**Kick-off: car guide robot**

We have an order from the operator of a closed test district, where driverless electric cars are moved between streets, car parks and a workshop. The cars can follow, but they can't find their own way. The operator needs a wheeled guide robot that drives ahead of a car and leads it by radio. It has no hitch and carries no cargo.

Volume is 30 a year. This is a premium product, but start-up costs have to be earned back over that small number. The operator's own mechanics will look after it, with hand tools.

**What it has to do**
- Lead at 10 km/h on the level, and at 5 km/h or more on 15% ramps. The ramps start with a sharp kink.
- Turn on the spot within a circle of 2.5 m.
- Work 4.5 hours on a charge.
- Notice people and low obstacles all round, with no blind places.
- Stop within 3.5 m of noticing something at full speed on near-level ground, even if the drive power fails.
- Creep up to a wall when it is stowed, without crushing anyone.
- Let itself be pushed clear by hand when its battery is dead.

**Limits**
- Size: 1,700 mm long, 1,300 mm wide and 1,100 mm high at most.
- Mass: 230 kg at most.
- Rated power: 1,900 W, counting the motors' shaft power and the electronics together.
- Supply: the site's chargers are made for 51.2 V batteries and give 30 A. The battery must stay under 60 V.
- People will sit on the machine or step on it wherever it offers a flat place up to seat height. Allow 800 N there.
- It lives outdoors in rain and road spray, all year.

It works among the public, so it should look finished from every side, and its lights must show front and back clearly.

---

**What the ramp asks of each wheel**

I size the drive at the mass limit. On a 15% ramp the slope takes 0.148 of the weight, and I allow 0.02 for rolling. At 230 kg that is 0.168 × 2,256 N = 379 N. With two driven wheels of 280 mm radius, each needs 379 × 0.28 / 2 = 53 N m. The machine itself I budget at 200 kg.

The kink at the ramp's foot sets the nose. The bumper reaches 410 mm ahead of the main axle with its underside at 76 mm. When the tyre meets the ramp, the ramp has risen 58 mm under the bumper's tip, so about 18 mm remain. The bumper's steel plate hangs 2 mm lower, but ends 24 mm behind the tip: under its screw heads, 70 − 53 = 17 mm remain.

**Three wheels, steered by speed difference**

A four-wheeler with steered wheels loses on the turning circle. With an 840 mm wheelbase and 45 degrees of lock, its outer side runs at 840 + 577 = 1,417 mm from the turning centre, and only 1,250 is allowed. Two driven wheels with two castors would turn well enough, but that takes a second sprung swivel unit, and the four wheels would still share the load unevenly on rough ground.

So I use two driven wheels and one swivelling tail wheel. The robot turns about the middle of its main axle, and its farthest point is the tail's end at 1,122 mm.

I estimate the centre of mass 215 mm behind the axle and 323 mm high. The tail wheel then carries 200 × 9.81 × 215 / 840 = 502 N. The tail would lift at 215 / 323 = 0.67 g of braking, about twice what the brakes can give.

The tail wheel is a bought 250 × 70 mm wheel with 50 mm of trail. Its kingpin turns in two tapered roller bearings, with a felt ring against shimmy. Two steel arms on coil springs give it 18 mm of upward travel.

**One drive module, used twice**

The electronics get 400 W of the rated power, which leaves 750 W for each motor: 2.4 N m at 3,000 rpm. A bought 25:1 planetary reducer at 92% gives 2.4 × 25 × 0.92 = 55 N m and 120 rpm, or 12.7 km/h. A 20:1 reducer would give 44 N m, less than the ramp needs.

A gearless motor in the wheel would save the reducer, but its brake would have to hold the full wheel torque. On the rotor shaft a 3 N m spring-applied brake is enough: it gives about 82 N m at the wheel.

A double-row angular contact bearing carries the wheel's load and its tilting moment, which leaves the reducer with the torque. A threefold bump puts 2,200 N on the tyre, 36 mm outside the bearing, and a kerb may add 730 N from the side, at 280 mm radius. That is 79 + 204 = 283 N m, or 185 MPa in the 25 mm axle of 42CrMo4, which yields above 600. The hub's keyway leaves about 1,250 mm³ for 254 N m: 203 MPa. Level rolling bends the axle by only 17 MPa, far from fatigue.

The 560 mm wheels lift the drives clear of the power electronics below. On 400 mm wheels they would hang 80 mm lower, in the space of the brake release unit.

**Two plates that hold the axles in line**

The frame is welded from 6061-T6. Two 12 mm side plates carry the drives, and five box tubes join them. The tubes sit in 3 mm pockets, so the plates locate them for welding. Welding distorts the frame, so both drive seats are bored, faced and drilled in one line afterwards.

Each plate's bore is 130 mm, and the motor end of the drive needs 126 mm at most, at its motor socket. A drive therefore slides out sideways as a unit. Sawn tube and laser-cut plate need no tools of their own at 30 a year.

**A tail that people will sit on**

The battery lies low between the main axle and the tail wheel, under a flat deck that invites sitting. A 3 mm plastic deck can't carry 800 N over the battery, so four aluminium tubes of 30 × 20 × 2 mm lie under it on the frame's cross ties, with rubber strips on top.

The worst place is a tube's rear end: 800 N × 145 mm = 116 N m at the last tie. Even if all of that reaches the screw holes, where about 720 mm³ of section modulus is left, the stress is about 160 MPa. The alloy yields at about 275.

**Seeing and stopping**

One lidar on the lid would be simpler. But with its eye 80 mm above the lid, the head's shoulders would hide the ground for about 3 m to each side. I put four lidars behind windows in the head's corners.

Four safety scanners look low: one in the nose, one in a slot round the tail, and two under the tail's rear corners. A dual-channel controller sets their fields by speed and slope.

On the brakes alone, 82 N m a wheel gives 0.3 g on the level and 0.27 g down a 3% slope. From 12.7 km/h, with 0.15 s of response, the robot stops in 0.53 + 2.34 = 2.9 m. Steeper slopes are limited to 6 km/h.

For stowing, the nose's field is muted and the speed held to 0.1 m/s. A soft edge on the bumper then does the guarding, though not ahead of the tyres. The robot stops in about 12 mm on the level, and the edge can give 18 mm.

**Skins for thirty machines**

Injection moulds for shells of this size could not be earned back. I form the large covers from ABS sheet over one-sided tools and trim them on a router. Small frames, camera stands and wells are sintered from nylon powder, without tools.

Formed shells vary in size, and they grow more than the frame: over 30 K, 477 × 30 × 0.00006 = 0.9 mm at each end of the barrel. So the barrel's shells sit on screwed blocks in 3 mm beds of elastic polyurethane, which take up both.

**Supply and cables**

A 51.2 V, 50 Ah lithium iron phosphate pack suits the chargers and holds 2,560 Wh. It feeds the servo drives through a fuse, a service switch and two contactors. A full pack can't take braking energy, so from 58 V a chopper sends it into a 1.2 ohm resistor: 58² / 1.2 = 2.8 kW. A stop at 0.3 g from full speed down a 3% slope starts at 0.33 × 1,962 N × 3.52 m/s = 2.3 kW.

Each drive has four sealed sockets. The head's leads climb inside its mast from a socket block underneath. No lead crosses the battery.

**Putting it together, and getting back in**

The frame is welded, machined and coated first. The power panel slides in, then each drive is built on the bench, run, and passed through its side plate. Tail unit, battery, electronics box and bumper follow. The head arrives wired on its mast. Covers come next, and wheels last.

For service, the barrel's top gives access to the power panel and the plugs. Its screws are reached with a long key between tyre and fender. The grab rails, tail cover and deck tubes come off to free the battery.

**Check against the brief**

- Size: met, 1,532 × 1,154 × 963 mm of 1,700 × 1,300 × 1,100.
- Mass: 200 kg by estimate; to be weighed.
- Leading by radio: the head has a link radio. Its protocol with the cars has to be worked out, and following tested.
- Speed: met, 12.7 km/h on the level and 6 km/h on ramps against 10 and 5, but missed at a ramp's foot: coming down, the nose's field holds the robot under 5 km/h there. The operator must be asked before release whether that will do.
- Ramp: met at the budgeted 200 kg, which needs 46 of the 55 N m. At 230 kg it takes 53, so climbing and motor heating at that mass are to be tested.
- Ramp kink: about 17 mm remain at the nose, less the tyres' sinking under load, which has to be measured. The nose scanner's beam, 142 mm up, meets the ramp about 0.95 m past the kink and will break its own field there, since a full-speed stop needs 2.9 m of it. The robot must slow ahead of each kink until a field that ends short of the ramp covers its stop; speed and field have to be worked out, and the approach is to be tested. With the tyre at the kink, that field can reach only 0.95 + 0.02 − 0.41 = 0.56 m past the bumper, while a stop from 5 km/h down the ramp, at 0.15 g, takes 0.21 + 0.65 = 0.86 m.
- Turning circle: met, 2.24 m of 2.5.
- Running time: 2,560 Wh over 4.5 h allows 569 W. Electronics take up to 400 and level driving about 145. The 24 left must cover ramps, cold and ageing, which isn't shown: the electronics' true draw has to be worked out, or the pack must grow. To be tested with ramps and stops.
- Rated power: not shown. The motors' 1,500 W leave 400 for electronics, and the listed loads take about 275; the network switch, drive logic and converter losses have to be added up.
- Charging and voltage: the 51.2 V pack has a 30 A socket and stays under 60 V. A diode keeps the socket dead, so whether the site's chargers start on it, and stop at 56 V, is to be tested.
- Stopping: 2.9 m by calculation, or 3.3 m at 230 kg; to be tested.
- All-round sensing: missed. A wedge beside each main wheel, 230 mm wide at its front, is not seen low down. Except in stowing, it can only be entered through a watched field, and a field broken there bars the start until a reset. Each side needs one more safety sensor that looks into the wedge; its place and the controller's inputs have to be worked out, and it may cost width.
- Stowing: missed ahead of the tyres, 486 to 566 mm out. The soft edge ends at 474, and the nose's field is muted. The edge must reach across them; then to be tested.
- Pushing by hand: a standby supply opens the brakes, but only while someone holds a key turned. That is safe but awkward, and one person may not manage it; to be tested.
- Deck load: the tubes bear it, with about 160 MPa. Missed at the deck's rear edge and corners and the ledge round them: they overhang the tubes and the frame, and the plastic won't carry 800 N there any more than over the battery. The frame must reach under them all; its way past the scanners has to be worked out, it adds mass, and a step there is then to be tested. Met on the bumper's ledge, by calculation: a step on one end puts about 800 N × 0.16 m = 128 N m into one 121 mm wide arm of its steel plate. At 4 mm that would be over 400 MPa at the bolt holes, and the steel yields at 355. So the plate is 6 mm thick: with 103 mm left beside the holes, 128,000 / (103 × 6² / 6) = 207 MPa.
- Looks and lights: covers on every side, white light bands in front and a red one behind. The rear corners also carry blue-white strips, so how clearly front and back differ is to be tested.
- Rain: to be tested. Some shut lines stay open and drain outside the electrics.
- Frost: missed. The cells mustn't be charged below 0 °C, and the pack has no heater; it needs one.
- Hand tools: to be tested on the first machine.
- Cost: not costed.

The model below doesn't have the sensors for the wedges yet, nor the frame under the deck's rear edge, corners and ledge, the guard ahead of the tyres or the pack's heater. The robot can't be released without them, nor before speed and field at the kinks are worked out.

design.py (build123d, millimetres) builds the pieces and their assembly, and ends with product, the parts list, where each made piece names the folder of its shop programs. Its other words: bodies: what moves as one, the first standing still; joins: how the copies of a body hold; joints: a tree, each at 0 in the pose drawn; stops: copies that meet at the end of a range; couples: gears, screws, belts and cables; rolls: how it runs on the floor; springs: their two ends; cables: drawn only; order: each copy with the way it comes from, and how far; show: about six seconds of the product at work; along: threaded on before the wire is fixed; yearly: how many are made in a year; spec: the ratings, loads, sizes and flows of such a product; drives: what moves each axis; unit: two parts of one bought reducer or screw. Part 1 of 5:

FILE: design.py
"""A three-wheeled robot that leads a driverless car by radio. x runs from nose to tail; the origin lies under the main axle."""
import math
from contextlib import contextmanager
from functools import cache
from typing import NamedTuple

from build123d import *


# ================================================================ sizes of the skin
WALL, SEAM, BOND = 3, 1, 0.15  # formed wall, shut line, line of acrylic glue
BED = 3  # of elastic polyurethane, between a large shell and its blocks
AXLE_Z = TYRE_R = 280
BARREL_R, BARREL_END_R, BARREL_HALF = 373, 333, 477
BELT_Z, HEM_Z, GROUND_Z = 311, 120, 76  # the seam across the nose, the barrel's lower edge, the belly
OPENING_TILT = 30  # the neck's opening is cut square to the top shell's chord
HATCH_Y, HATCH_RISE, HATCH_W, HATCH_H, HATCH_R = 318, 4.5, 106, 110, 32
NOTCH_Z, NOTCH_TOP, NOTCH_FOOT = 187, 300, 340
FENDER_LINE = [(BARREL_END_R, BARREL_HALF + SEAM), (321, 519), (293, 550)]  # radius, y
FENDER_BORE = 582
TYRE_Y, TYRE_W, RING_R, DISC_R, DISC_Y, LAND_Y, GUTTER_Y = 526, 80, 230, 198, 577, 568, 564
NECK_SEAM_X, NECK_HALF, NECK_BACK_X, NECK_DRAFT = 152, 342, 353, 2.6
NECK_FOOT_X, NECK_FOOT_Z, NECK_TOP_X, NECK_BOW, NECK_R = -247, 548, -148, 32, 135
HEAD_Z, WAIST_Z, CROWN_Z, HEAD_SEAM_Z, HEAD_SEAM_X = 717, 881, 930, 828, 236
HEAD_HALF, HEAD_BACK_X, HEAD_BACK_R, CHEEK_X, CORNER_X, CORNER_ANGLE, CHEEK_DRAFT = 455, 476, 195, -260, -94, 25, 3
LID_HALF, LID_BACK_X, LID_R, LID_Z, LID_BOW, LID_CROWN = 286, 324, 170, 955, 22, 6
LID_TRIM_X, LID_TRIM_L, LID_TRIM_W, LID_TRIM_T = 180, 170, 16, 2
LAMP_HALF, LAMP_SEAM_X, LAMP_EDGE_Z, LIP = 350, 110, 934, 15
HOOD_LINE = [(380, 947), (270, 952), (160, 955), (30, 953), (-100, 948), (-165, 937), (-214, 918), (-243, 893), (-254, 862), (-258, 828), (-257, 795), (-238, 759), (-197, 733), (-150, 720)]
CREST_LINE = [(380, 928), (270, 932), (160, 934), (30, 933), (-100, 928), (-160, 919), (-208, 906), (-239, 888), (-251, 862), (-255, 828), (-254, 795), (-231, 759), (-195, 736), (-150, 724)]
THROAT_X = -174
CANOPY_LINE = [(-3, 869), (4, 888), (20, 902), (38, 911.5), (56, 919), (75, 925.5), (94, CROWN_Z)]  # inset from the waist, height
WINDOW_AT, WINDOW_Z, WINDOW_W, WINDOW_H = 83, 818, 136, 90  # along the corner from its crease
LAMP_ANGLE, LAMP_Z, LAMP_W, LAMP_H = 36, 814, 226, 96
POD_X, POD_Z, SLIT_W, SLIT_H = -54, 814, 150, 8
TAIL_X, TAIL_HALF, TAIL_END_X, TAIL_BOW, TAIL_R, TAIL_DRAFT = 325, 385, 1122, 88, 115, 3
TAIL_FLOOR_Z, TAIL_SEAM_Z, CHAMFER_Z, LEDGE_Z, DECK_Z = 130, 268, 322, 347, 371
DECK_HALF, DECK_END_X, PANEL_T, RIB_PITCH, RIB_BAND = 292, 1086, 6, 17, 86
RAMP_X, RAMP_Z, RAMP_R, SLOT_X, SLOT_H, STOP_X, STOP_Z = 990, 226, 12, 741, 38, 706, 180
RAIL_Y, RAIL_T, RAIL_X, RAIL_TOP_Z = 333, 20, (354, 886), 458
BUMPER_X, BUMPER_HALF, BUMPER_Z, BLADE_W, SCANNER_X, PLINTH_D = -410, 474, 112, 58, -344, 130
CASTER_X, UNDER_SCANNER_X, UNDER_SCANNER_Y = 790, 940, 240
FAR = 2000


# ================================================================ tools for drawing
def zone(x0=-FAR, x1=FAR, y0=-FAR, y1=FAR, z0=-FAR, z1=FAR):
    """The room between the given planes."""
    return Solid.make_box(x1 - x0, y1 - y0, z1 - z0, Plane((x0, y0, z0)))


def level(z):
    return Plane.XY.offset(z)


def under(z):
    """The plane at z, seen from below."""
    return Plane((0, 0, z), (1, 0, 0), (0, 0, -1))


def side(y):
    """The side view at y: its axes are x and z, and it faces -y."""
    return Plane.XZ.offset(-y)


def end(x):
    """The end view at x: its axes are y and z, and it faces +x."""
    return Plane.YZ.offset(x)


def sin(degrees):
    return math.sin(math.radians(degrees))


def cos(degrees):
    return math.cos(math.radians(degrees))


def tan(degrees):
    return math.tan(math.radians(degrees))


def ring_of(d, count, start=0):
    """Places on a pitch circle."""
    return [(d / 2 * cos(start + k * 360 / count), d / 2 * sin(start + k * 360 / count)) for k in range(count)]


def grid(dx, dy, x=0, y=0):
    """The corners of a rectangle; a side of 0 gives two places."""
    return [(x + i * dx / 2, y + j * dy / 2) for i in ((-1, 1) if dx else (0,)) for j in ((-1, 1) if dy else (0,))]


def polygon(*corners):
    """A face through corners (u, v) or (u, v, radius)."""
    with BuildSketch() as s:
        with BuildLine():
            Polyline(*[c[:2] for c in corners], close=True)
        make_face()
        for u, v, *radius in corners:
            if radius and radius[0]:
                fillet(s.vertices().sort_by_distance((u, v, 0))[0], radius[0])
    return s.sketch


def rounded(width, height, radius, at=((0, 0),)):
    with BuildSketch() as s:
        with Locations(*at):
            RectangleRounded(width, height, radius) if radius else Rectangle(width, height)
    return s.sketch


def discs(d, at=((0, 0),)):
    with BuildSketch() as s:
        with Locations(*at):
            Circle(d / 2)
    return s.sketch


def plan(corners, nose_bow=0, tail_bow=0):
    """An outline that is symmetric about y = 0, from its corners (x, y, radius) on one side; its ends may bow outward."""
    with BuildSketch() as s:
        with BuildLine():
            for way in (1, -1):
                Polyline(*[(x, way * y) for x, y, _ in corners])
            for (x, y, _), bow in ((corners[0], -nose_bow), (corners[-1], tail_bow)):
                ThreePointArc((x, y), (x + bow, 0), (x, -y)) if bow else Line((x, y), (x, -y))
        make_face()
        for x, y, radius in corners:
            for way in (1, -1) if radius else ():
                fillet(s.vertices().sort_by_distance((x, way * y, 0))[0], radius)
    return s.sketch


def grown(sketch, by):
    """The same outline, further out by so much."""
    return Face(sketch.face().outer_wire().offset_2d(by, Kind.INTERSECTION)) if by else sketch.face()


def prism(sketch, plane, start, stop):
    """A sketch laid on a plane, and drawn along its normal from start to stop."""
    return Compound([Solid.extrude(plane.offset(start) * face, plane.z_dir * (stop - start)) for face in sketch.faces()])


def through(*sections, ruled=True):
    """A solid through placed outlines."""
    return Solid.make_loft([section.face().outer_wire() for section in sections], ruled)


def moved_in(line, depth):
    """A polyline moved to its left by depth, with mitred corners."""
    ways = [Vector(b[0] - a[0], b[1] - a[1]).normalized() for a, b in zip(line, line[1:])]
    shifts = [Vector(-a.Y - b.Y, a.X + b.X) * (depth / (1 + a.dot(b))) for a, b in zip([ways[0], *ways], [*ways, ways[-1]])]
    return [(u + shift.X, v + shift.Y) for (u, v), shift in zip(line, shifts)]


def walled(outline, profile, depth):
    """A solid whose side has this profile (inset, height) all round an outline, so deep under its skin."""
    section, path = grown(profile, -depth), outline.face().outer_wire()
    start, box = path.position_at(0), section.bounding_box()
    inward = path.tangent_at(0).cross(Vector(0, 0, 1))
    inward *= 1 if outline.face().is_inside(start + inward) else -1
    rim = Solid.sweep(Plane(start, inward, inward.cross(Vector(0, 0, 1))) * section, path)
    return rim.fuse(prism(grown(outline, 1 - box.max.X), Plane.XY, box.min.Y, box.max.Y))


def turned(*corners):
    """The half section of a round piece, from corners (diameter, z) or (diameter, z, chamfer)."""
    points = []
    for k, (d, z, *broken) in enumerate(corners):
        here = Vector(d / 2, z)
        beside = [Vector(c[0] / 2, c[1]) for c in (corners[k - 1], corners[(k + 1) % len(corners)])]
        points += [here + (b - here).normalized() * broken[0] for b in beside] if broken else [here]
    return Plane.XZ * polygon(*[(p.X, p.Y) for p in points])


def tube(bore, d, z0, z1, broken=0.3):
    """The half section of a plain ring."""
    return turned(*[(size, z, broken) if broken and size else (size, z) for size, z in ((bore, z0), (d, z0), (d, z1), (bore, z1))])


def cut(*shapes):
    add(list(shapes), mode=Mode.SUBTRACT)


def keep(shape):
    add(shape, mode=Mode.INTERSECT)


PITCH = {3: 0.5, 4: 0.7, 5: 0.8, 6: 1, 8: 1.25, 10: 1.5}


class Holes(NamedTuple):
    """Holes of one size that go into a plane, against its normal."""

    plane: Plane
    at: list
    d: float
    depth: float
    kind: str = "drill"  # or "tap", "ream"
    blind: bool = False
    counterbore: tuple = ()  # diameter, depth
    fine: float = 0  # a fine thread's pitch

    @property
    def pitch(self):
        return self.fine or PITCH[self.d]

    @property
    def core(self):
        """The drill that goes first."""
        return round((self.d - (self.pitch if self.kind == "tap" else 0.2 * (self.kind == "ream"))) * 20) / 20

    @property
    def core_depth(self):
        return self.depth + self.blind * {"tap": 3 * self.pitch if self.kind == "tap" else 0, "ream": 1.5, "drill": 0}[self.kind]

    def places(self, above=0):
        """Where the screws or pins of these holes stand."""
        return [self.plane.location * Pos(x, y, above) for x, y in self.at]


def drill(*tables):
    for h in tables:
        for d, depth in [(h.d, h.depth), *[(h.core, h.core_depth)] * (h.core_depth > h.depth), *[h.counterbore] * bool(h.counterbore)]:
            cut(prism(discs(d, h.at), h.plane, -depth, 1))


class Fold(NamedTuple):
    """A bend in sheet: thickness, inside radius, angle."""

    t: float
    r: float
    angle: float = 90

    @property
    def k(self):
        return 0.38 if self.r <= self.t else 0.43 if self.r <= 3 * self.t else 0.5

    @property
    def allowance(self):
        return math.radians(abs(self.angle)) * (self.r + self.k * self.t)

    def line(self, wall):
        """Where the bend line lies in the flat, for a square wall whose outside stands at wall."""
        return wall - self.r - self.t + self.allowance / 2

    def up(self, wall, height):
        """Where a place on that wall lies in the flat; height counts from the floor's outside."""
        return self.line(wall) + self.allowance / 2 + height - self.r - self.t


class Sheet(NamedTuple):
    """A flat blank, and its bend lines (from, to); each flange lies to the right of its line."""

    blank: Sketch
    fold: Fold
    lines: list = ()

    def folded(self):
        t, r, angle = self.fold
        half, up = self.fold.allowance / 2, math.copysign(1, angle)
        frames = [(Plane((*a, 0), (Vector(b) - Vector(a)).normalized(), (0, 0, 1)), math.dist(a, b)) for a, b in self.lines]
        bends = [frame * rounded(length, 2 * half, 0, [(length / 2, 0)]).face() for frame, length in frames]
        flats = self.blank.face().cut(*bends).faces() if bends else self.blank.faces()
        solids = []
        for frame, length in frames:
            flange = flats.sort_by_distance(frame.from_local_coords((length / 2, -half - 1, 0)))[0]
            flats.remove(flange)
            hinge = Axis(frame.from_local_coords((0, half, t + r if up > 0 else -r)), frame.x_dir * -up)
            root = frame * (side(half) * rounded(length, t, 0, [(length / 2, t / 2)]).face())
            solids += [Solid.revolve(root, abs(angle), hinge), Solid.extrude(flange, (0, 0, t)).translate(frame.y_dir * 2 * half).rotate(hinge, abs(angle))]
        return [*(Solid.extrude(face, (0, 0, t)) for face in flats), *solids]


def sheet_piece(sheet, *holes):
    with BuildPart() as p:
        add(sheet.folded())
        drill(*holes)
    return p.part


def bent_strip(fold, height, ends=4):
    """A strip that is bent hot over nearly its whole length."""
    reach = fold.allowance / 2
    return Sheet(rounded(2 * (reach + ends), height, 0, [(reach, 0)]), fold, [((reach, -height / 2), (reach, height / 2))])


def arched(fold):
    """Sets such a strip round the y axis, with its middle toward +z."""
    return Rot(0, 180 + fold.angle / 2, 0) * Pos(0, 0, -fold.r - fold.t)


def shell_piece(body, within, *openings):
    """A formed shell: the skin of a body, within some planes, less its openings."""
    with BuildPart() as p:
        add(body(0) & within)
        cut(body(WALL))
        if openings:
            cut(*openings)
    return p.part


def mirrored(piece):
    with BuildPart() as p:
        mirror(piece, Plane.XZ)
    return p.part


def revolved(section):
    with BuildPart() as p:
        revolve(section, Axis.Z)
    return p.part


# ================================================================ barrel
def barrel_radius(y, depth=0):
    crown = (BARREL_HALF**2 + (BARREL_R - BARREL_END_R) ** 2) / (2 * (BARREL_R - BARREL_END_R))
    return BARREL_R - crown + math.sqrt((crown - depth) ** 2 - y * y)


@cache
def barrel(depth=0):
    """The crowned drum, so deep under its skin."""
    reach = BARREL_HALF + 45
    with BuildPart() as p:
        with BuildSketch(end(0)):
            with BuildLine():
                crown = ThreePointArc(*[(y, AXLE_Z - barrel_radius(y, depth)) for y in (-reach, 0, reach)])
                Polyline(crown @ 0, (-reach, AXLE_Z), (reach, AXLE_Z), crown @ 1)
            make_face()
        revolve(axis=Axis((0, 0, AXLE_Z), (0, 1, 0)))
    return p.part


def spoke(angle, way):
    """The place of a piece drawn on the barrel's +x side at +y, turned up by angle about the axle, at the end way."""
    return Pos(0, 0, AXLE_Z) * Rot(0, -angle, 0) * Rot(90 - 90 * way, 0, 0) * Pos(0, 0, -AXLE_Z)


OPENING_VIEW = Plane((0, 0, AXLE_Z), (cos(OPENING_TILT), 0, sin(OPENING_TILT)), (-sin(OPENING_TILT), 0, cos(OPENING_TILT)))


@cache
def neck_opening():
    """Where the collar comes through the barrel, seen square to the top shell."""
    seat = (collar(-1.2) & barrel(WALL)).faces().sort_by(Axis.Z)[-1]
    rim = Wire([e for e in seat.outer_wire().edges() if e.center().X < NECK_SEAM_X])
    with BuildSketch() as s:
        with BuildLine():
            edge = Spline(*[tuple(OPENING_VIEW.to_local_coords(rim @ (k / 60)))[:2] for k in range(61)])
            Line(edge @ 0, edge @ 1)
        make_face()
    return s.sketch


def hatch_openings():
    return rounded(HATCH_W + 2 * SEAM, HATCH_H + 2 * SEAM, HATCH_R + SEAM, grid(2 * HATCH_Y, 0, y=AXLE_Z + barrel_radius(HATCH_Y) * sin(HATCH_RISE)))


def nose_notch():
    return polygon((-NOTCH_FOOT - 12, HEM_Z - 20), (-NOTCH_TOP, NOTCH_Z, 40), (NOTCH_TOP, NOTCH_Z, 40), (NOTCH_FOOT + 12, HEM_Z - 20))


def make_barrel_top():
    within = zone(x1=NECK_SEAM_X - SEAM / 2, y0=-BARREL_HALF, y1=BARREL_HALF, z0=BELT_Z + SEAM / 2)
    return shell_piece(barrel, within, prism(neck_opening(), OPENING_VIEW, 0, 400), prism(hatch_openings(), end(0), -400, -300))


def make_barrel_chin():
    within = zone(x1=0, y0=-BARREL_HALF, y1=BARREL_HALF, z0=HEM_Z, z1=BELT_Z - SEAM / 2)
    return shell_piece(barrel, within, prism(nose_notch(), end(0), -400, 0), prism(hatch_openings(), end(0), -400, -300))


def shoulder_notch():
    """Room for neck and tail in the barrel's back."""
    wide, top = TAIL_HALF + 2, LEDGE_Z + 2
    return polygon((300, 90), (wide, 90), (wide, CHAMFER_Z + 6, 10), (wide - 20, top, 10), (NECK_HALF - 7, top, 7), (NECK_HALF + 3, 630), (300, 630))


@cache
def make_right_shoulder():
    return shell_piece(barrel, zone(x0=NECK_SEAM_X + SEAM / 2, y0=NECK_HALF - 10, y1=BARREL_HALF, z0=HEM_Z), prism(shoulder_notch(), end(0), 0, 400))


def make_left_shoulder():
    return mirrored(make_right_shoulder())


def make_collar_seal():
    """Stuck under the rim of the barrel's top, and squeezed by a quarter against the collar."""
    with BuildPart() as p:
        add(collar(-4.5) & zone(x1=NECK_SEAM_X - SEAM / 2, z0=NECK_FOOT_Z))
        cut(collar(1.5))
        keep(barrel(WALL + BOND))
        cut(barrel(WALL + BOND + 6))
    return p.part


SEAM_ANGLE = math.degrees(math.acos(NECK_SEAM_X / barrel_radius(400, WALL)))


def make_seam_seal():
    """Stuck under a shoulder's edge, it laps under the barrel's top; drawn on the barrel's +x side."""
    with BuildPart() as p:
        add(barrel(WALL - 0.6) & zone(x0=0, y0=NECK_HALF + 7, y1=SPAN / 2 - 1, z0=AXLE_Z - 12, z1=AXLE_Z + 12))
        cut(barrel(2 * WALL - 0.6))
    return p.part


HATCH_PLANE = Plane((0, HATCH_Y, AXLE_Z), (0, 1, 0), (1, 0, 0))
MAGNET_AT, MAGNET_X, WELL_X = grid(0, HATCH_H - 24), 340, 300
WELL_SEATS = {30: (-16, 0), 22: (32, 0)}  # panel holes of the usual sizes, and their places
HATCH_MAGNETS = Holes(Plane((MAGNET_X, HATCH_Y, AXLE_Z), (0, 1, 0), (-1, 0, 0)), MAGNET_AT, 10.2, 3, blind=True)
WELL_MAGNETS = Holes(HATCH_PLANE.offset(MAGNET_X), MAGNET_AT, 10.2, 3, blind=True)


def make_hatch():
    """It rests on its two magnets only: pressed at its outer edge, it tips open."""
    with BuildPart() as p:
        add(prism(rounded(HATCH_W, HATCH_H, HATCH_R), HATCH_PLANE, 320, 380))
        cut(barrel(WALL))
        add(prism(discs(16, MAGNET_AT), HATCH_PLANE, MAGNET_X, 380))
        keep(barrel())
        drill(HATCH_MAGNETS)
    return p.part


def make_hatch_well():
    with BuildPart() as p:
        add(prism(rounded(HATCH_W + 28, HATCH_H + 28, HATCH_R + 14), HATCH_PLANE, 320, 380))
        cut(barrel(2 * WALL + BOND))
        add(prism(rounded(HATCH_W + 10, HATCH_H + 10, HATCH_R + 5), HATCH_PLANE, WELL_X - 4, 380))
        keep(barrel(WALL + BOND))
        cut(prism(rounded(HATCH_W + 4, HATCH_H + 4, HATCH_R + 2), HATCH_PLANE, WELL_X, 380))
        add(prism(rounded(18, 25, 3, grid(0, HATCH_H - 17)), HATCH_PLANE, WELL_X - 1, MAGNET_X))
        drill(WELL_MAGNETS)
        for d, at in WELL_SEATS.items():
            drill(Holes(HATCH_PLANE.offset(WELL_X), [at], d + 0.5, 5))
            cut(HATCH_PLANE.offset(WELL_X) * Pos(*at) * lug(d, 0.3))
    return p.part


@cache
def fender(depth=0):
    """The wheel's surround, about z with its rim at z = 0, so deep under its skin."""
    arc = Edge.make_three_point_arc(*[(r, y - FENDER_LINE[0][1]) for r, y in FENDER_LINE])
    middle, first, last = arc.arc_center, arc @ 0 - arc.arc_center, arc @ 1 - arc.arc_center
    points = [middle + way.normalized() * (arc.radius - depth) for way in (first, first + last, last)]
    ends = [points[0] - arc % 0 * 15, points[2] + arc % 1 * 15]
    with BuildPart() as p:
        with BuildSketch(Plane.XZ):
            with BuildLine():
                ThreePointArc(*points)
                Polyline(points[2], ends[1], (0, ends[1].Y), (0, ends[0].Y), ends[0], points[0])
            make_face()
        revolve(axis=Axis.Z)
    return p.part.rotate(Axis.Z, -90)


def make_fender():
    return shell_piece(fender, zone(y0=GROUND_Z - AXLE_Z, z0=0, z1=FENDER_LINE[2][1] - FENDER_LINE[0][1]), prism(discs(FENDER_BORE), Plane.XY, 0, TYRE_W))


BEAD_D, BEAD_HALF, RIM_T = 432, 27.5, 4  # a 17 x 2.15 inch rim
LUG_T, LUG_W, LUG_L, DISC_FOOT_Y = 10, 16, 16, 558
DISC_SCREW_PCD = BEAD_D - 2 * RIM_T - LUG_T - 0.4
VALVE_ANGLE, VALVE_R, VALVE_HOLE_D = -57, 192, 18  # where the valve's cap comes through the disc
DISC_HOLES = Holes(level(GUTTER_Y - DISC_FOOT_Y), ring_of(DISC_SCREW_PCD, 4, 45), 4.5, WALL)


@cache
def disc(depth=0):
    """The wheel's cover, about z with its rim at z = 0, so deep under its skin."""
    face, land, gutter = (y - DISC_FOOT_Y for y in (DISC_Y, LAND_Y, GUTTER_Y))
    line = moved_in([(RING_R + 9, -15), (RING_R + 6, land), (RING_R - 8, land), (RING_R - 13, gutter), (DISC_R + 4, gutter), (DISC_R - 4, face), (0, face)], depth)
    radii = [0, 4 - depth, 6 - depth, 1 + depth, 1 + depth, 9 - depth, 0]
    return revolved(Plane.XZ * polygon((0, line[0][1]), *[(*corner, radius) for corner, radius in zip(line, radii)]))


def valve_opening():
    return discs(VALVE_HOLE_D, ring_of(2 * VALVE_R, 1, VALVE_ANGLE))


def make_wheel_disc():
    with BuildPart() as p:
        add(shell_piece(disc, zone(z0=0), prism(valve_opening(), Plane.XY, 0, TYRE_W)))
        drill(DISC_HOLES)
    return p.part


TRIM_R, TRIM_W, TRIM_T = RING_R - 0.5, 5, 3
TAPE_T = 0.8  # foam tape under the ring, so that the disc can grow more than the aluminium


def make_trim_ring():
    return revolved(tube(2 * TRIM_R - TRIM_W, 2 * TRIM_R + TRIM_W, 0, TRIM_T, 0))


def make_trim_tape():
    return revolved(tube(2 * TRIM_R - TRIM_W, 2 * TRIM_R + TRIM_W, 0, TAPE_T, 0))


# ================================================================ neck
def neck_half(x):
    return NECK_HALF - abs(x - NECK_SEAM_X) * tan(NECK_DRAFT)


@cache
def collar(depth=0):
    """The neck's leaning front, so deep under its skin."""
    lean, sections = (NECK_TOP_X - NECK_FOOT_X) / (HEAD_Z - NECK_FOOT_Z), []
    for z in (NECK_FOOT_Z - 50, HEAD_Z + 50):
        nose = NECK_FOOT_X + NECK_BOW + lean * (z - NECK_FOOT_Z) + depth * math.hypot(1, lean)
        sections.append(level(z) * plan([(nose, neck_half(nose) - depth, NECK_R - depth), (NECK_SEAM_X + 30, NECK_HALF + 30 * tan(NECK_DRAFT) - depth, 0)], nose_bow=NECK_BOW))
    return through(*sections)


@cache
def nape(depth=0):
    """The neck's upright back, so deep under its skin."""
    outline = plan([(NECK_SEAM_X - 30, NECK_HALF + 30 * tan(NECK_DRAFT), 0), (NECK_BACK_X - 12, neck_half(NECK_BACK_X - 12), 36)], tail_bow=12)
    return prism(grown(outline, -depth), Plane.XY, DECK_Z - 40, HEAD_Z + 40).solid()


def make_neck_collar():
    return shell_piece(collar, zone(x1=NECK_SEAM_X - SEAM / 2, z0=NECK_FOOT_Z, z1=HEAD_Z - SEAM))


def make_neck_back():
    return shell_piece(nape, zone(x0=NECK_SEAM_X + SEAM / 2, z0=DECK_Z + SEAM, z1=HEAD_Z - SEAM))


# ================================================================ head
def curve(line, depth, dx=0, dz=0):
    """Points along a side view of the head, so deep under it."""
    edge = Edge.make_spline([Vector(p) for p in line])
    return [edge @ (k / 48) + (edge % (k / 48)).rotate(Axis.Z, 90) * depth + Vector(dx, dz) for k in range(49)]


def band(outer, inner):
    """The face between two runs of points."""
    edges = [Edge.make_spline(run, parameters=list(range(len(run)))) if len(run) > 2 else Edge.make_line(*run) for run in (outer, inner)]
    return Face(Wire([edges[0], Edge.make_line(outer[-1], inner[-1]), edges[1], Edge.make_line(inner[0], outer[0])]))


def hood_line(y, depth):
    swell = 1 - (y / LID_HALF) ** 2
    return curve(HOOD_LINE, depth, -LID_BOW * swell, LID_CROWN * swell)


@cache
def hood(depth=0):
    """The head's middle: its side view, bowed forward and crowned across, so deep under its skin."""
    sections = []
    for y in (-LID_HALF - 30, 0, LID_HALF + 30):
        line = hood_line(y, depth)
        sections.append(side(y) * band(line, [Vector(line[0].X, HEAD_Z - 30 + depth), Vector(-60, HEAD_Z - 30 + depth)]))
    return through(*sections, ruled=False)


def lid_plan(by=0):
    return grown(plan([(-400, LID_HALF, 0), (LID_BACK_X - 12, LID_HALF, LID_R)], tail_bow=12), by)


def lid_corners():
    """What is routed off the lid's back."""
    return rounded(300, 2 * LID_HALF + 60, 0, [(LID_BACK_X - 120, 0)]).face().cut(lid_plan(), zone(x1=LID_BACK_X - LID_R - 30))


def make_head_lid():
    with BuildPart() as p:
        add(shell_piece(hood, zone(x1=LID_BACK_X + 10, z0=HEAD_SEAM_Z + SEAM / 2)))
        keep(prism(lid_plan(), Plane.XY, HEAD_Z, LID_Z + 20))
    return p.part


def lid_trim():
    return Sheet(rounded(LID_TRIM_W, LID_TRIM_L, 3), Fold(LID_TRIM_T, 0))


def make_lid_trim():
    return sheet_piece(lid_trim())


def lid_trim_place():
    """Across the lid's crown, on which it is stuck."""
    line = hood_line(0, 0)
    a, b = next((a, b) for a, b in zip(line, line[1:]) if b.X < LID_TRIM_X)
    return Plane(side(0).from_local_coords(a + (b - a) * (LID_TRIM_X - a.X) / (b.X - a.X)), (a.X - b.X, 0, a.Y - b.Y), (b.Y - a.Y, 0, a.X - b.X)).location * Pos(0, 0, BOND / 2)


def camera_slit():
    return rounded(SLIT_W, 2 * SLIT_H, SLIT_H - 1, [(0, HEAD_SEAM_Z)])


def make_head_chin():
    return shell_piece(hood, zone(x1=THROAT_X, y0=-LID_HALF, y1=LID_HALF, z1=HEAD_SEAM_Z - SEAM / 2), prism(camera_slit(), end(0), -300, -200))


SLIT_PANE, SLIT_PANE_H = Fold(2, 1850, 5), 24


def slit_pane():
    return bent_strip(SLIT_PANE, SLIT_PANE_H)


def make_slit_pane():
    return sheet_piece(slit_pane())


def slit_plane():
    """On the chord of the hood's inside, behind the slit; it faces forward."""
    line = hood_line(0, WALL + BOND / 2)
    at = lambda z: next(a + (b - a) * (z - a.Y) / (b.Y - a.Y) for a, b in zip(line, line[1:]) if b.Y < z)
    top, foot = (at(HEAD_SEAM_Z + way * SLIT_PANE_H / 2) for way in (1, -1))
    return Plane(((top.X + foot.X) / 2, 0, HEAD_SEAM_Z), (0, -1, 0), (foot.Y - top.Y, 0, top.X - foot.X))


def head_plan(inset=0, nose_inset=None, rear_inset=None, corner_r=50, back_r=HEAD_BACK_R):
    half, crease = HEAD_HALF - inset, CORNER_X + inset * tan(CORNER_ANGLE / 2)
    nose, back = CHEEK_X + (inset if nose_inset is None else nose_inset), HEAD_BACK_X - (inset if rear_inset is None else rear_inset)
    crease = max(crease, nose + 90)
    return plan([(nose, half - (crease - nose) * tan(CORNER_ANGLE), corner_r), (crease, half, corner_r), (back - 30, half, back_r)], tail_bow=30)


@cache
def cheeks(depth=0):
    """The head's band from the waist down, cut back under its nose, so deep under its skin."""
    inset = lambda z: (WAIST_Z - z) * tan(CHEEK_DRAFT)
    tub = walled(head_plan(), polygon((inset(910), 910), (inset(754), 754, 26), (40, HEAD_Z, 12), (49, HEAD_Z), (49, 910)), depth)
    return (tub & prism(grown(polygon((-290, 826), (-228, 744, 70), (20, 700), (600, 700), (600, 950), (-290, 950)), -depth), side(0), -500, 500)).solid()


def on_cheek(x, y, heading, z):
    """A plane on the band's leaning face, below a place of the waist; it faces outward along heading."""
    out = Vector(cos(heading), sin(heading))
    origin = Vector(x, y, z) - out * (WAIST_Z - z) * tan(CHEEK_DRAFT)
    return Plane(origin, (-out.Y, out.X, 0), out * cos(CHEEK_DRAFT) - Vector(0, 0, sin(CHEEK_DRAFT)))


def window_plane(way):
    return on_cheek(CORNER_X - WINDOW_AT * cos(CORNER_ANGLE), way * (HEAD_HALF - WINDOW_AT * sin(CORNER_ANGLE)), way * (90 + CORNER_ANGLE), WINDOW_Z)


def pod_plane(way):
    return on_cheek(POD_X, way * HEAD_HALF, way * 90, POD_Z)


@cache
def lamp_plane(way):
    """On the axis of a rear corner of the head, facing out through its lamp."""
    centre = next(e.arc_center for e in head_plan().edges().filter_by(GeomType.CIRCLE) if abs(e.radius - HEAD_BACK_R) < 0.1)
    out = Vector(sin(LAMP_ANGLE), way * cos(LAMP_ANGLE))
    return Plane((centre.X, way * abs(centre.Y), LAMP_Z), (-out.Y, out.X, 0), out)


def window_opening():
    return rounded(WINDOW_W, WINDOW_H, 20)


def lamp_opening():
    return rounded(LAMP_W, LAMP_H, 34)


SHELL_SCREW_Y, POD_HOLE = 376, 34
CHEEK_SCREWS_X, BACK_SCREWS = (-30, 80, 200), [(262, SHELL_SCREW_Y), (392, 130)]
NECK_BLOCKS_X, LEG_AT = (8, 120, 190, 290), [(34, 311), (320, 212)]
CAMERA_Z = HEAD_SEAM_Z - SLIT_H / 2
HEAD_VENTS_X, HEAD_VENTS_Y, HEAD_VENT_PITCH, HEAD_VENT_D = (376, 396), (76, 184), 16, 11  # groups of ten, under the head behind the neck


def both_sides(places):
    return [(x, way * y) for way in (-1, 1) for x, y in places]


def neck_block_place(x, way):
    """On the neck's inner wall, under the sensor plate or the head's back; y points at the wall."""
    return Pos(x, way * (neck_half(x) - WALL - BED), HEAD_Z + WALL * (x < HEAD_SEAM_X)) * Rot(0, 0, 90 - 90 * way + way * math.copysign(NECK_DRAFT, NECK_SEAM_X - x))


NECK_EAR = (0, -20)


def neck_screws(xs):
    return [tuple((neck_block_place(x, way) * Pos(*NECK_EAR)).position)[:2] for way in (-1, 1) for x in xs]


def cheek_holes(way):
    return [Holes(under(HEAD_Z), [(x, -way * SHELL_SCREW_Y) for x in CHEEK_SCREWS_X], 5, WALL), Holes(pod_plane(way), [(0, 0)], POD_HOLE, WALL + 1)]


@cache
def make_right_cheek():
    with BuildPart() as p:
        add(shell_piece(cheeks, zone(x1=HEAD_SEAM_X - SEAM / 2, y0=LAMP_HALF + SEAM, z1=WAIST_Z - SEAM / 2)))
        cut(prism(window_opening(), window_plane(1), -10, 10))
        drill(*cheek_holes(1))
    return p.part


def make_left_cheek():
    return mirrored(make_right_cheek())


def head_back_holes():
    screws = [*both_sides(BACK_SCREWS), *neck_screws(NECK_BLOCKS_X[3:])]
    vents = both_sides([(x, y + k * HEAD_VENT_PITCH) for x in HEAD_VENTS_X for y in HEAD_VENTS_Y for k in range(-2, 3)])
    floor = [Holes(under(HEAD_Z), at, d, WALL) for at, d in ((screws, 5), (both_sides(LEG_AT[1:]), 12), (vents, HEAD_VENT_D))]
    return [*floor, Holes(end(HEAD_BACK_X), [(0, CAMERA_Z)], 16, 10)]  # rear camera


def make_head_back():
    with BuildPart() as p:
        add(shell_piece(cheeks, zone(x0=HEAD_SEAM_X + SEAM / 2, z1=WAIST_Z - SEAM / 2), *[prism(lamp_opening(), lamp_plane(way), 100, 220) for way in (-1, 1)]))
        drill(*head_back_holes())
    return p.part


@cache
def canopy(depth=0):
    """The glossy shoulder between waist and lamps, so deep under its skin."""
    inner = moved_in([*CANOPY_LINE, (150, CROWN_Z)], -depth)
    sections = []
    for (inset, _), (deeper, z) in zip(CANOPY_LINE, inner):
        share = inset / CANOPY_LINE[-1][0]
        sections.append(level(z) * head_plan(deeper, deeper + 0.9 * max(inset, 0), deeper - 17 * share, 50 + inset - deeper, HEAD_BACK_R + 48 * share + inset - deeper))
    return through(*sections, ruled=False)


def canopy_opening():
    """It butts against the light guides, and laps under the tail lamps."""
    wide = LAMP_HALF - LID_HALF + BOND
    return lid_plan(wide - LIP).fuse(rounded(600, 2 * (LID_HALF + wide), 9, [(LAMP_SEAM_X + 10 - 300, 0)]).face())


def make_canopy():
    return shell_piece(canopy, zone(z0=WAIST_Z + SEAM / 2), prism(canopy_opening(), Plane.XY, WAIST_Z - 10, LID_Z))


def make_waist_seal():
    """Stuck under the canopy's rim, and squeezed by a third on cheeks and back."""
    with BuildPart() as p:
        add(prism(grown(head_plan(), -0.3).cut(grown(head_plan(), -0.3 - WALL)), level(WAIST_Z + SEAM / 2), -1.5 * SEAM, 0))
        cut(zone(x1=0, y0=-LAMP_HALF - SEAM, y1=LAMP_HALF + SEAM))
    return p.part


PLATE_Z, PLATE_T = HEAD_Z + WALL, 6  # the sensor plate
DECK = PLATE_Z + PLATE_T

# Each lamp is a lens of 3 mm acrylic over an open white channel
GUIDE_Y, LED_FOOT_Z, LIP_DEPTH, CHANNEL_DEPTH = LID_HALF + SEAM, 750, 2 * WALL + BOND, 12
LED_Y, LED_W, LED_T, LED_LEAD_D, LED_LEADS_X = 306, 10, 2.2, 6, (LAMP_SEAM_X - 30, LAMP_SEAM_X + 30)
POST_D, LAMP_POST_L, POST_SEAT = 16, 190, 12


def post_boss(at, top):
    """The seat of a lamp post under a channel."""
    floor = DECK + LAMP_POST_L
    return Pos(*at) * revolved(turned((0, floor), (POST_D + 0.2, floor), (POST_D + 0.2, floor - POST_SEAT, 0.5), (POST_D + 8, floor - POST_SEAT), (POST_D + 8, top), (0, top)))


def guide_line(y, depth):
    share = (y - GUIDE_Y) / (LAMP_HALF - GUIDE_Y)
    return [a + (b - a) * share for a, b in zip(curve(HOOD_LINE, depth), curve(CREST_LINE, depth))]


@cache
def crest(depth=0):
    """The slope from the hood's edge down to the canopy, so deep under its skin."""
    floor = HEAD_Z - 30 + depth
    return through(*[side(y) * band(guide_line(y, depth), [Vector(HOOD_LINE[0][0], floor), Vector(-60, floor)]) for y in (GUIDE_Y - 40, LAMP_HALF + 10)])


def throat():
    """Seen from the side: where light guide and channel end under the head."""
    return polygon((THROAT_X, HEAD_Z - 40), (-50, HEAD_Z - 40), (-50, WINDOW_Z), (THROAT_X, WINDOW_Z))


@cache
def make_right_light_guide():
    return shell_piece(crest, zone(x1=LAMP_SEAM_X - BOND / 2, y0=GUIDE_Y, y1=LAMP_HALF, z0=PLATE_Z), prism(throat(), side(0), -FAR, 0))


def make_left_light_guide():
    return mirrored(make_right_light_guide())


@cache
def make_right_guide_channel():
    """Its lip laps under the lid, and it drains at its lower end."""
    trough = lambda top, floor, wall: through(*[side(y) * band(guide_line(y, top), curve(CREST_LINE, floor)) for y in (GUIDE_Y + wall, LAMP_HALF - wall)])
    with BuildPart() as p:
        add(trough(WALL + BOND, CHANNEL_DEPTH + WALL, 0))
        cut(trough(0, CHANNEL_DEPTH, WALL))
        add(through(*[side(y) * band(hood_line(y, WALL + BOND), curve(HOOD_LINE, LIP_DEPTH)) for y in (GUIDE_Y - LIP, GUIDE_Y)]))
        add(post_boss(LEG_AT[0], DECK + LAMP_POST_L + WALL))
        keep(zone(x1=LAMP_SEAM_X - BOND / 2))
        cut(prism(throat(), side(0), -FAR, 0))
        drill(Holes(level(CROWN_Z), [(LED_LEADS_X[0], LED_Y)], LED_LEAD_D, 20))
    return p.part


def make_left_guide_channel():
    return mirrored(make_right_guide_channel())


def lamp_path():
    """The lid's edge from the lamps' seam round to its middle."""
    return Wire(lid_plan().outer_wire().intersect(zone(x0=LAMP_SEAM_X + BOND / 2, y0=BOND / 2)).edges())


LAMP_SLOPE = (LID_Z - LAMP_EDGE_Z) / (LAMP_HALF - GUIDE_Y)


@cache
def halo(depth=0):
    """The slope round the lid's back, so deep under its skin."""
    outline, wide, low = plan([(-100, LID_HALF, 100), (LID_BACK_X - 12, LID_HALF, LID_R)], tail_bow=12), LAMP_HALF - LID_HALF, CROWN_Z - 40
    profile = polygon(((low - LAMP_EDGE_Z) * tan(8), low), (0, LAMP_EDGE_Z, 5), (wide + 24, LAMP_EDGE_Z + (wide + 24) * LAMP_SLOPE), (wide + 24, low))
    return walled(grown(outline, wide), profile, depth)


@cache
def make_right_tail_lamp():
    return shell_piece(halo, zone(x0=LAMP_SEAM_X + BOND / 2, y0=BOND / 2, z0=CROWN_Z + BOND), prism(lid_plan(SEAM), Plane.XY, WAIST_Z, LID_Z + 20))


def make_left_tail_lamp():
    return mirrored(make_right_tail_lamp())


@cache
def make_right_lamp_channel():
    """Its lip laps under the lid, and its floor butts against the canopy."""
    lip, edge, ledge = LID_Z - 3 * WALL, LAMP_HALF - LIP, LID_Z - WALL * math.hypot(1, LAMP_SLOPE) - BOND
    wall = [(LID_HALF, ledge), (GUIDE_Y, ledge), (GUIDE_Y + WALL, ledge - WALL * LAMP_SLOPE), (GUIDE_Y + WALL, CROWN_Z)]
    section = polygon((GUIDE_Y - LIP, lip), (GUIDE_Y - LIP, LID_Z), (LID_HALF, LID_Z), *wall, (edge, CROWN_Z), (edge, CROWN_Z - WALL), (GUIDE_Y, CROWN_Z - WALL), (GUIDE_Y, lip))
    with BuildPart() as p:
        sweep(end(LAMP_SEAM_X + BOND / 2) * section, lamp_path())
        cut(prism(lid_plan(SEAM / 2), Plane.XY, lip + 1, LID_Z + 1) - hood(WALL + BOND))
        add(post_boss(LEG_AT[1], CROWN_Z - 1))
        drill(Holes(level(CROWN_Z), [(LED_LEADS_X[1], LED_Y)], LED_LEAD_D, WALL))
    return p.part


def make_left_lamp_channel():
    return mirrored(make_right_lamp_channel())


PANE_T, BEZEL_DEPTH, LAMP_SEAT_R = 2, 11, 172
BEZEL_PLAY, BEZEL_LAP = 0.5, 3  # all round a sintered bezel in its opening; the flange by which it is bonded behind the shell
CORNER_LENS, CORNER_LENS_H, CORNER_LED_Y, CORNER_LED_R, CORNER_LED_HALF = Fold(WALL, 188.5, 50), 18, -36, 178, 72


def make_window_bezel():
    with BuildPart() as p:
        add(prism(grown(window_opening(), BEZEL_LAP), Plane.XY, -BEZEL_DEPTH, -WALL - BOND))
        add(prism(grown(window_opening(), -BEZEL_PLAY), Plane.XY, -BEZEL_DEPTH, 0.5))
        cut(through(level(-BEZEL_DEPTH) * rounded(WINDOW_W - 14, WINDOW_H - 20, 13), level(0.5) * grown(window_opening(), -2.5)))
    return p.part


def front_pane():
    return Sheet(window_opening(), Fold(PANE_T, 0))


def make_front_pane():
    return sheet_piece(front_pane())


def camera_pane():
    return Sheet(discs(26), Fold(PANE_T, 0))


def make_camera_pane():
    return sheet_piece(camera_pane())


def drum(radius):
    """About the upright axis of a rear corner."""
    return Plane.XZ * revolved(tube(0, 2 * radius, -60, 60, 0))


def corner_band(half, height):
    return zone(-half, half, CORNER_LED_Y - height / 2, CORNER_LED_Y + height / 2, 100)


def make_lamp_bezel():
    """The lit frame of a rear corner, in the frame of its lamp plane."""
    skin = lambda proud: Plane.XZ * revolved(turned((0, -60), *[(2 * (HEAD_BACK_R + proud - (WAIST_Z - LAMP_Z + z) * tan(CHEEK_DRAFT)), z) for z in (-60, 60)], (0, 60)))
    with BuildPart() as p:
        add(prism(grown(lamp_opening(), BEZEL_LAP), Plane.XY, 100, 220))
        keep(skin(-WALL - BOND) - skin(-2 * WALL))
        add(prism(grown(lamp_opening(), -BEZEL_PLAY), Plane.XY, 100, 220))
        keep(skin(2))
        cut(drum(LAMP_SEAT_R))
        cut(prism(rounded(LAMP_W - 44, LAMP_H - 30, 24, [(0, 8)]), Plane.XY, 100, 220))
        cut(corner_band((CORNER_LENS.r + WALL) * sin(CORNER_LENS.angle / 2) + 4, CORNER_LENS_H + 0.4) - drum(CORNER_LENS.r - BOND))
        cut(corner_band(CORNER_LED_HALF + 4, LED_W + 2) - drum(CORNER_LED_R))
        drill(Holes(level(CORNER_LED_R), [(0, CORNER_LED_Y)], LED_LEAD_D, 10))
    return p.part


def corner_lens():
    return bent_strip(CORNER_LENS, CORNER_LENS_H)


def make_corner_lens():
    return sheet_piece(corner_lens())


REAR_PANE = Fold(PANE_T, LAMP_SEAT_R - BOND - PANE_T, 70)


def rear_pane():
    return bent_strip(REAR_PANE, LAMP_H - 18)


def make_rear_pane():
    return sheet_piece(rear_pane())


POD_L, POD_H, POD_OUT, CAMERA, LENS = 44, 50, 46, 24, 6
CAMERA_SCREWS = grid(0, 14)
POD_EYE, POD_LEAD_Y, POD_BOND = 20, 14, 0.19


def make_camera_pod():
    """In the frame of its pod plane; it looks along +x."""
    with BuildPart() as p:
        add(through(level(POD_BOND) * rounded(POD_L + 2, POD_H + 4, 8), level(POD_OUT) * rounded(POD_L, POD_H - 6, 8)))
        chamfer(p.edges().group_by(Axis.Z)[-1], 3)
        cut(zone(-16, CAMERA + LENS - 15, -CAMERA / 2 - 0.5, CAMERA / 2 + 0.5, -1, POD_EYE + CAMERA / 2 + 0.5))
        cut(prism(rounded(10.4, 32.4, 3), Plane.XY, POD_OUT - 3, POD_OUT + 1), prism(discs(3.4, [(0, POD_LEAD_Y)]), Plane.XY, 0, POD_OUT))
        drill(Holes(end(POD_L), [(0, POD_EYE)], 15, POD_L), Holes(Plane((-21, 0, POD_EYE), (0, 0, 1), (-1, 0, 0)), CAMERA_SCREWS, 3.4, 6))
        cut(prism(discs(6.5, CAMERA_SCREWS), Plane((-20, 0, POD_EYE), (0, 0, 1), (-1, 0, 0)), 0, 10))
    return p.part


# ================================================================ tail
def tail_plan(shift=0, wider=0):
    return plan([(150, TAIL_HALF + wider, 100), (TAIL_END_X - TAIL_BOW + shift - wider / 2, TAIL_HALF + wider, TAIL_R)], tail_bow=TAIL_BOW + wider / 2)


def deck_plan(start=150, radius=60):
    return plan([(start, DECK_HALF, radius), (DECK_END_X - 56, DECK_HALF, 60)], tail_bow=56)


@cache
def tail_top(depth=0):
    """The tail above its seam, with the raised deck, so deep under its skin."""
    inset = lambda z: (z - TAIL_SEAM_Z) * tan(TAIL_DRAFT)
    low = TAIL_SEAM_Z - 20
    base = walled(tail_plan(), polygon((inset(low), low), (inset(CHAMFER_Z), CHAMFER_Z, 14), (20, LEDGE_Z, 9), (50, LEDGE_Z), (50, low)), depth)
    return base.fuse(walled(deck_plan(), polygon((-15, LEDGE_Z - 16), (0, DECK_Z, 7), (30, DECK_Z), (30, LEDGE_Z - 16)), depth))


RAIL_BOLTS_X = (376, 826)
TAIL_COVER_HOLES = Holes(level(LEDGE_Z), both_sides([(x, RAIL_Y) for x in RAIL_BOLTS_X]), 16.5, WALL)  # for spacers, which take the bolts' squeeze


def make_tail_cover():
    with BuildPart() as p:
        add(shell_piece(tail_top, zone(x0=TAIL_X, z0=TAIL_SEAM_Z + SEAM / 2)))
        drill(TAIL_COVER_HOLES)
    return p.part


@cache
def tail_tub(depth=0):
    """The tail below its seam, with the ramp under its end, so deep under its skin."""
    inset = lambda z: (TAIL_SEAM_Z - z) * tan(TAIL_DRAFT)
    high, slope = TAIL_SEAM_Z + 20, (TAIL_END_X - RAMP_X) / (RAMP_Z - TAIL_FLOOR_Z)
    tub = walled(tail_plan(), polygon((inset(high), high), (inset(TAIL_FLOOR_Z), TAIL_FLOOR_Z, 18), (50, TAIL_FLOOR_Z), (50, high)), depth)
    ramp = [level(z) * plan([(-200, 500, 0), (TAIL_END_X - 170 + slope * (z - RAMP_Z) - depth * math.hypot(1, slope), 500, 0)], tail_bow=170) for z in (TAIL_FLOOR_Z - 10, high + 10)]
    with BuildPart() as p:
        add(tub & through(*ramp))
        fillet(p.faces().sort_by_distance(((RAMP_X + TAIL_END_X) / 2, 0, (TAIL_FLOOR_Z + RAMP_Z) / 2))[0].edges(), RAMP_R - depth)
    return p.part.solid()


POSTS_X, REAR_POST, CASTER_WELL_D = (350, STOP_X - 24), (CASTER_X + 80, 186), 376  # every post stands clear of the rear scanner's fan
STOP_CUP_D, SCANNER_D = 50, 84
SKIRT_HOLES = Holes(under(TAIL_FLOOR_Z), both_sides([*[(x, RAIL_Y) for x in POSTS_X], REAR_POST]), 6, WALL)
KEY_HOLES = Holes(SKIRT_HOLES.plane, TAIL_COVER_HOLES.at, 16, WALL)  # under the grab rails' bolts


def stop_plane(way):
    out = Vector(0, way * cos(TAIL_DRAFT), -sin(TAIL_DRAFT))
    return Plane((STOP_X, way * (TAIL_HALF - (TAIL_SEAM_Z - STOP_Z) * tan(TAIL_DRAFT)), STOP_Z), (-way, 0, 0), out)


STOP_SEATS = [Holes(stop_plane(way), [(0, 0)], STOP_CUP_D, WALL + 1) for way in (-1, 1)]


def skirt_openings():
    """For the wheel tub, and for the two scanners under the tail."""
    return [discs(CASTER_WELL_D, [(CASTER_X, 0)]), *[discs(SCANNER_D + 6, [at]) for at in grid(0, 2 * UNDER_SCANNER_Y, UNDER_SCANNER_X)]]


def make_tail_skirt():
    with BuildPart() as p:
        add(shell_piece(tail_tub, zone(x0=TAIL_X - 15, z1=TAIL_SEAM_Z - SEAM / 2), zone(x0=SLOT_X, z0=TAIL_SEAM_Z - SLOT_H)))
        cut(*[prism(opening, Plane.XY, 0, RAMP_Z) for opening in skirt_openings()])
        drill(SKIRT_HOLES, KEY_HOLES, *STOP_SEATS)
    return p.part


def ribbed_panel():
    outline = grown(deck_plan(NECK_BACK_X, 16), -6)
    border = grown(outline, -7).cut(grown(deck_plan(-200), -6 - RIB_BAND + 30).translate((-30, 0)).intersect(zone(y0=RIB_BAND - DECK_HALF, y1=DECK_HALF - RIB_BAND)).face())
    grooves = border.intersect(rounded(FAR, 7, 0, [(700, k * RIB_PITCH) for k in range(-16, 17)]))
    return Sheet(outline.cut(*grooves.faces()), Fold(PANEL_T, 0))


def make_ribbed_panel():
    return sheet_piece(ribbed_panel())


RAIL_EDGE_R = 4
RAIL_HOLES = Holes(Plane((0, LEDGE_Z, RAIL_T / 2), (1, 0, 0), (0, -1, 0)), [(x, 0) for x in RAIL_BOLTS_X], 8, 22, "tap", True)

def grab_rail():
    x0, x1 = RAIL_X
    outline = polygon((x0, LEDGE_Z), (x1, LEDGE_Z), (794, RAIL_TOP_Z + 2, 45), (x0, RAIL_TOP_Z - 6, 14))
    stops = [corner for x in (657, 480) for corner in ((x + 30, 418, 10), (x + 18, 411, 10), (x - 14, 411, 10), (x - 26, 418, 10))]
    return Sheet(outline.face().cut(polygon((398, LEDGE_Z + 12, 12), (798, LEDGE_Z + 12, 8), (748, 418, 24), *stops, (398, 418, 16)).face()), Fold(RAIL_T, 0))


def make_grab_rail():
    with BuildPart() as p:
        add(grab_rail().folded())
        rims = [e for face in p.faces().filter_by(Axis.Z) for e in face.edges()]
        fillet([e for e in rims if e.bounding_box().max.Y > LEDGE_Z + 1], RAIL_EDGE_R)
        drill(RAIL_HOLES)
    return p.part


# ================================================================ bumper
BUMPER_PLATE_T, BUMPER_BACK_X = 6, -284
BUMPER_SCREWS = both_sides([(-367, 110), (-356, 290), (-312, 405)])
BUMPER_HOLES = Holes(under(0), BUMPER_SCREWS, 3.7, 24, blind=True)
BUMPER_H = 32  # down to the level of the sills' underside, against which the plate lies
# The bow's outer 24 are a soft safety edge with 18 of overtravel. It guards docking, which the safety controller holds to 0.1 m/s: with 0.1 s of response
# that stops in 12, or in 14 on the brakes alone down the ramp. At any higher speed the nose scanner's field is on, and stops the robot before it touches.
EDGE_DEPTH, EDGE_R = 24, 5
EDGE_LEAD_Y, EDGE_LEAD_W = 200, 10  # a groove for the safety edge's lead
PLUG_WAY_W, PLUG_WAY_Z = 22, 10  # a channel for the scanner's plug


def bumper_plan(inset=EDGE_DEPTH):
    return grown(plan([(BUMPER_X + 34, BUMPER_HALF, 128), (0, BUMPER_HALF, 0)], nose_bow=34), -inset)


def blade():
    """The bumper's hard core from above: a bow, deep at its ends, with a round plinth about the scanner."""
    with BuildSketch() as s:
        add(bumper_plan().intersect(zone(x1=BUMPER_BACK_X)).face())
        add(plan([(BUMPER_X + BLADE_W + 18, NOTCH_FOOT, 30), (0, NOTCH_FOOT, 0)], nose_bow=18), mode=Mode.SUBTRACT)
        add(discs(PLINTH_D, [(SCANNER_X, 0)]).face().intersect(bumper_plan()).face())
        fillet([v for v in s.vertices() if v.X > BUMPER_X + BLADE_W - 1 and 1 < abs(v.Y) < PLINTH_D], 12)
        add(rounded(2 * SCANNER_D, SCANNER_D + 2, SCANNER_D / 2, [(SCANNER_X - SCANNER_D / 2 + 1, 0)]), mode=Mode.SUBTRACT)
    return s.sketch


def plug_way():
    return rounded(PLINTH_D / 2, PLUG_WAY_W, 0, [(SCANNER_X + PLINTH_D / 2 - 10, 0)])


def make_bumper():
    with BuildPart() as p:
        extrude(blade(), BUMPER_H, dir=(0, 0, 1))
        cut(prism(plug_way(), Plane.XY, PLUG_WAY_Z, BUMPER_H))
        cut(zone(y0=EDGE_LEAD_Y - EDGE_LEAD_W / 2, y1=EDGE_LEAD_Y + EDGE_LEAD_W / 2, z1=EDGE_LEAD_W))
        drill(BUMPER_HOLES)
    return p.part


def make_safety_edge():  # its hollow is left out
    with BuildPart() as p:
        add(prism(bumper_plan(0), Plane.XY, 0, BUMPER_Z - GROUND_Z))
        fillet(p.edges().filter_by(Axis.Z, reverse=True), EDGE_R)
        cut(prism(bumper_plan(EDGE_DEPTH - BOND), Plane.XY, -1, BUMPER_Z), zone(x0=BUMPER_BACK_X))
    return p.part


# ================================================================ standard parts
FIT = 0.04  # comes off a spigot or shaft that slips into its bore
K5, N7 = 0.01, 0.02  # by so much a ball bearing is tight on its shaft, and in its housing
CAP_HEADS = {3: (5.5, 2.5), 4: (7, 3), 5: (8.5, 4), 6: (10, 5), 8: (13, 6), 10: (16, 8)}  # ISO 4762: head, key
BUTTON_HEADS = {3: (5.7, 1.65, 2), 4: (7.6, 2.2, 2.5), 5: (9.5, 2.75, 3), 6: (10.5, 3.3, 4), 8: (14, 4.4, 5)}  # ISO 7380: head, height, key


def hexagon(flats):
    with BuildSketch() as s:
        RegularPolygon(flats / 2, 6, major_radius=False)
    return s.sketch


def shank(d, length):
    return [(0, -length), (d, -length, min(0.6, 0.12 * d)), (d, 0)]


@cache
def make_cap_screw(d, length):
    head, key = CAP_HEADS[d]
    with BuildPart() as p:
        revolve(turned(*shank(d, length), (head, 0), (head, d, d / 10), (0, d)), Axis.Z)
        cut(prism(hexagon(key), Plane.XY, 0.45 * d, d))
    return p.part


@cache
def make_button_screw(d, length):
    head, height, key = BUTTON_HEADS[d]
    with BuildPart() as p:
        revolve(turned(*shank(d, length), (head, 0), (head, 0.15 * height), (0.8 * head, 0.6 * height), (0.42 * head, height), (0, height)), Axis.Z)
        cut(prism(hexagon(0.85 * key), Plane.XY, 0.35 * height, height))
    return p.part


@cache
def make_tapping_screw(length):
    with BuildPart() as p:
        revolve(turned((0, -length), (1, -length), (4.8, 3.8 - length), (4.8, 0), (9.1, 0), (9.1, 2.3), (6.1, 4), (0, 4)), Axis.Z)
        cut(zone(-2.2, 2.2, -0.5, 0.5, 1.5, 5), zone(-0.5, 0.5, -2.2, 2.2, 1.5, 5))
    return p.part


def make_hexagon_bolt(d, length, flats, head):
    with BuildPart() as p:
        revolve(turned(*shank(d, length), (0, 0)), Axis.Z)
        extrude(hexagon(flats), head)
    return p.part


@cache
def make_nut(d, flats, height, collar_top=0):
    with BuildPart() as p:
        extrude(hexagon(flats), height)
        keep(revolved(tube(0, 1.2 * flats, 0, height, 0.1 * flats) if height > 0.21 * flats else tube(0, 2 * flats, 0, height, 0)))
        if collar_top:
            revolve(tube(0, 0.93 * flats, height, collar_top, 0.5), Axis.Z)
        cut(prism(discs(d), Plane.XY, 0, 2 * height))
    return p.part


@cache
def make_ring(bore, d, height, z=0):
    """Washers, bearing rings, inserts, magnets and dowels."""
    return revolved(tube(bore, d, z, z + height, 0.2 * (min(height, d - bore) > 2)))


def make_o_ring(bore, cord=2):
    with BuildPart() as p:
        Torus((bore + cord) / 2, cord / 2)
    return p.part


def make_lip_seal(bore, d, width=7):
    return revolved(turned((d, 0, 0.4), (d, width), (bore + 2, width), (bore, 2.5), (bore, 1.5), (bore + 4, 1.5), (bore + 5, width - 2), (d - 3, width - 2), (d - 3, 0)))


def key_slot(width, length):
    return rounded(width, length, width / 2 - 0.001)


def make_key(width, height, length):
    """DIN 6885 A, lying along z, its back toward +y."""
    with BuildPart() as p:
        add(prism(key_slot(width, length), side(0), -height, 0))
    return p.part


PANEL_THREAD_L, PANEL_SOCKET_H = 8, 16


def make_panel_socket(thread, coupling, flats):
    """A sealed round socket, screwed into a wall; z = 0 on the wall."""
    with BuildPart() as p:
        revolve(turned(*shank(thread, PANEL_THREAD_L), (coupling, 0), (coupling, PANEL_SOCKET_H, 0.5), (coupling - 3, PANEL_SOCKET_H), (coupling - 3, PANEL_SOCKET_H - 1), (0, PANEL_SOCKET_H - 1)), Axis.Z)
        extrude(hexagon(flats), 5)
        cut(zone(-0.8, 0.8, coupling / 2 - 2, coupling / 2 - 0.8, PANEL_SOCKET_H - 1, PANEL_SOCKET_H))
    return p.part


MOTOR_PLUG_Z, MOTOR_PLUG_REACH, MOTOR_COUPLING = 44, 48, (23, 1, 8, PANEL_SOCKET_H)  # M23 x 1: from, to


def make_motor_plug():
    """Angled, in the frame of its socket; the lead leaves along +x."""
    d, _, start, stop = MOTOR_COUPLING
    with BuildPart() as p:
        revolve(turned((d, start), (28, start, 0.5), (28, 26, 1), (25, 26), (25, MOTOR_PLUG_Z + 13, 3), (0, MOTOR_PLUG_Z + 13), (0, stop), (d, stop)), Axis.Z)
        add(prism(discs(22, [(0, MOTOR_PLUG_Z)]), end(0), 0, MOTOR_PLUG_REACH))
    return p.part


STANDOFF_H, BOARD_T = 8, 1.6
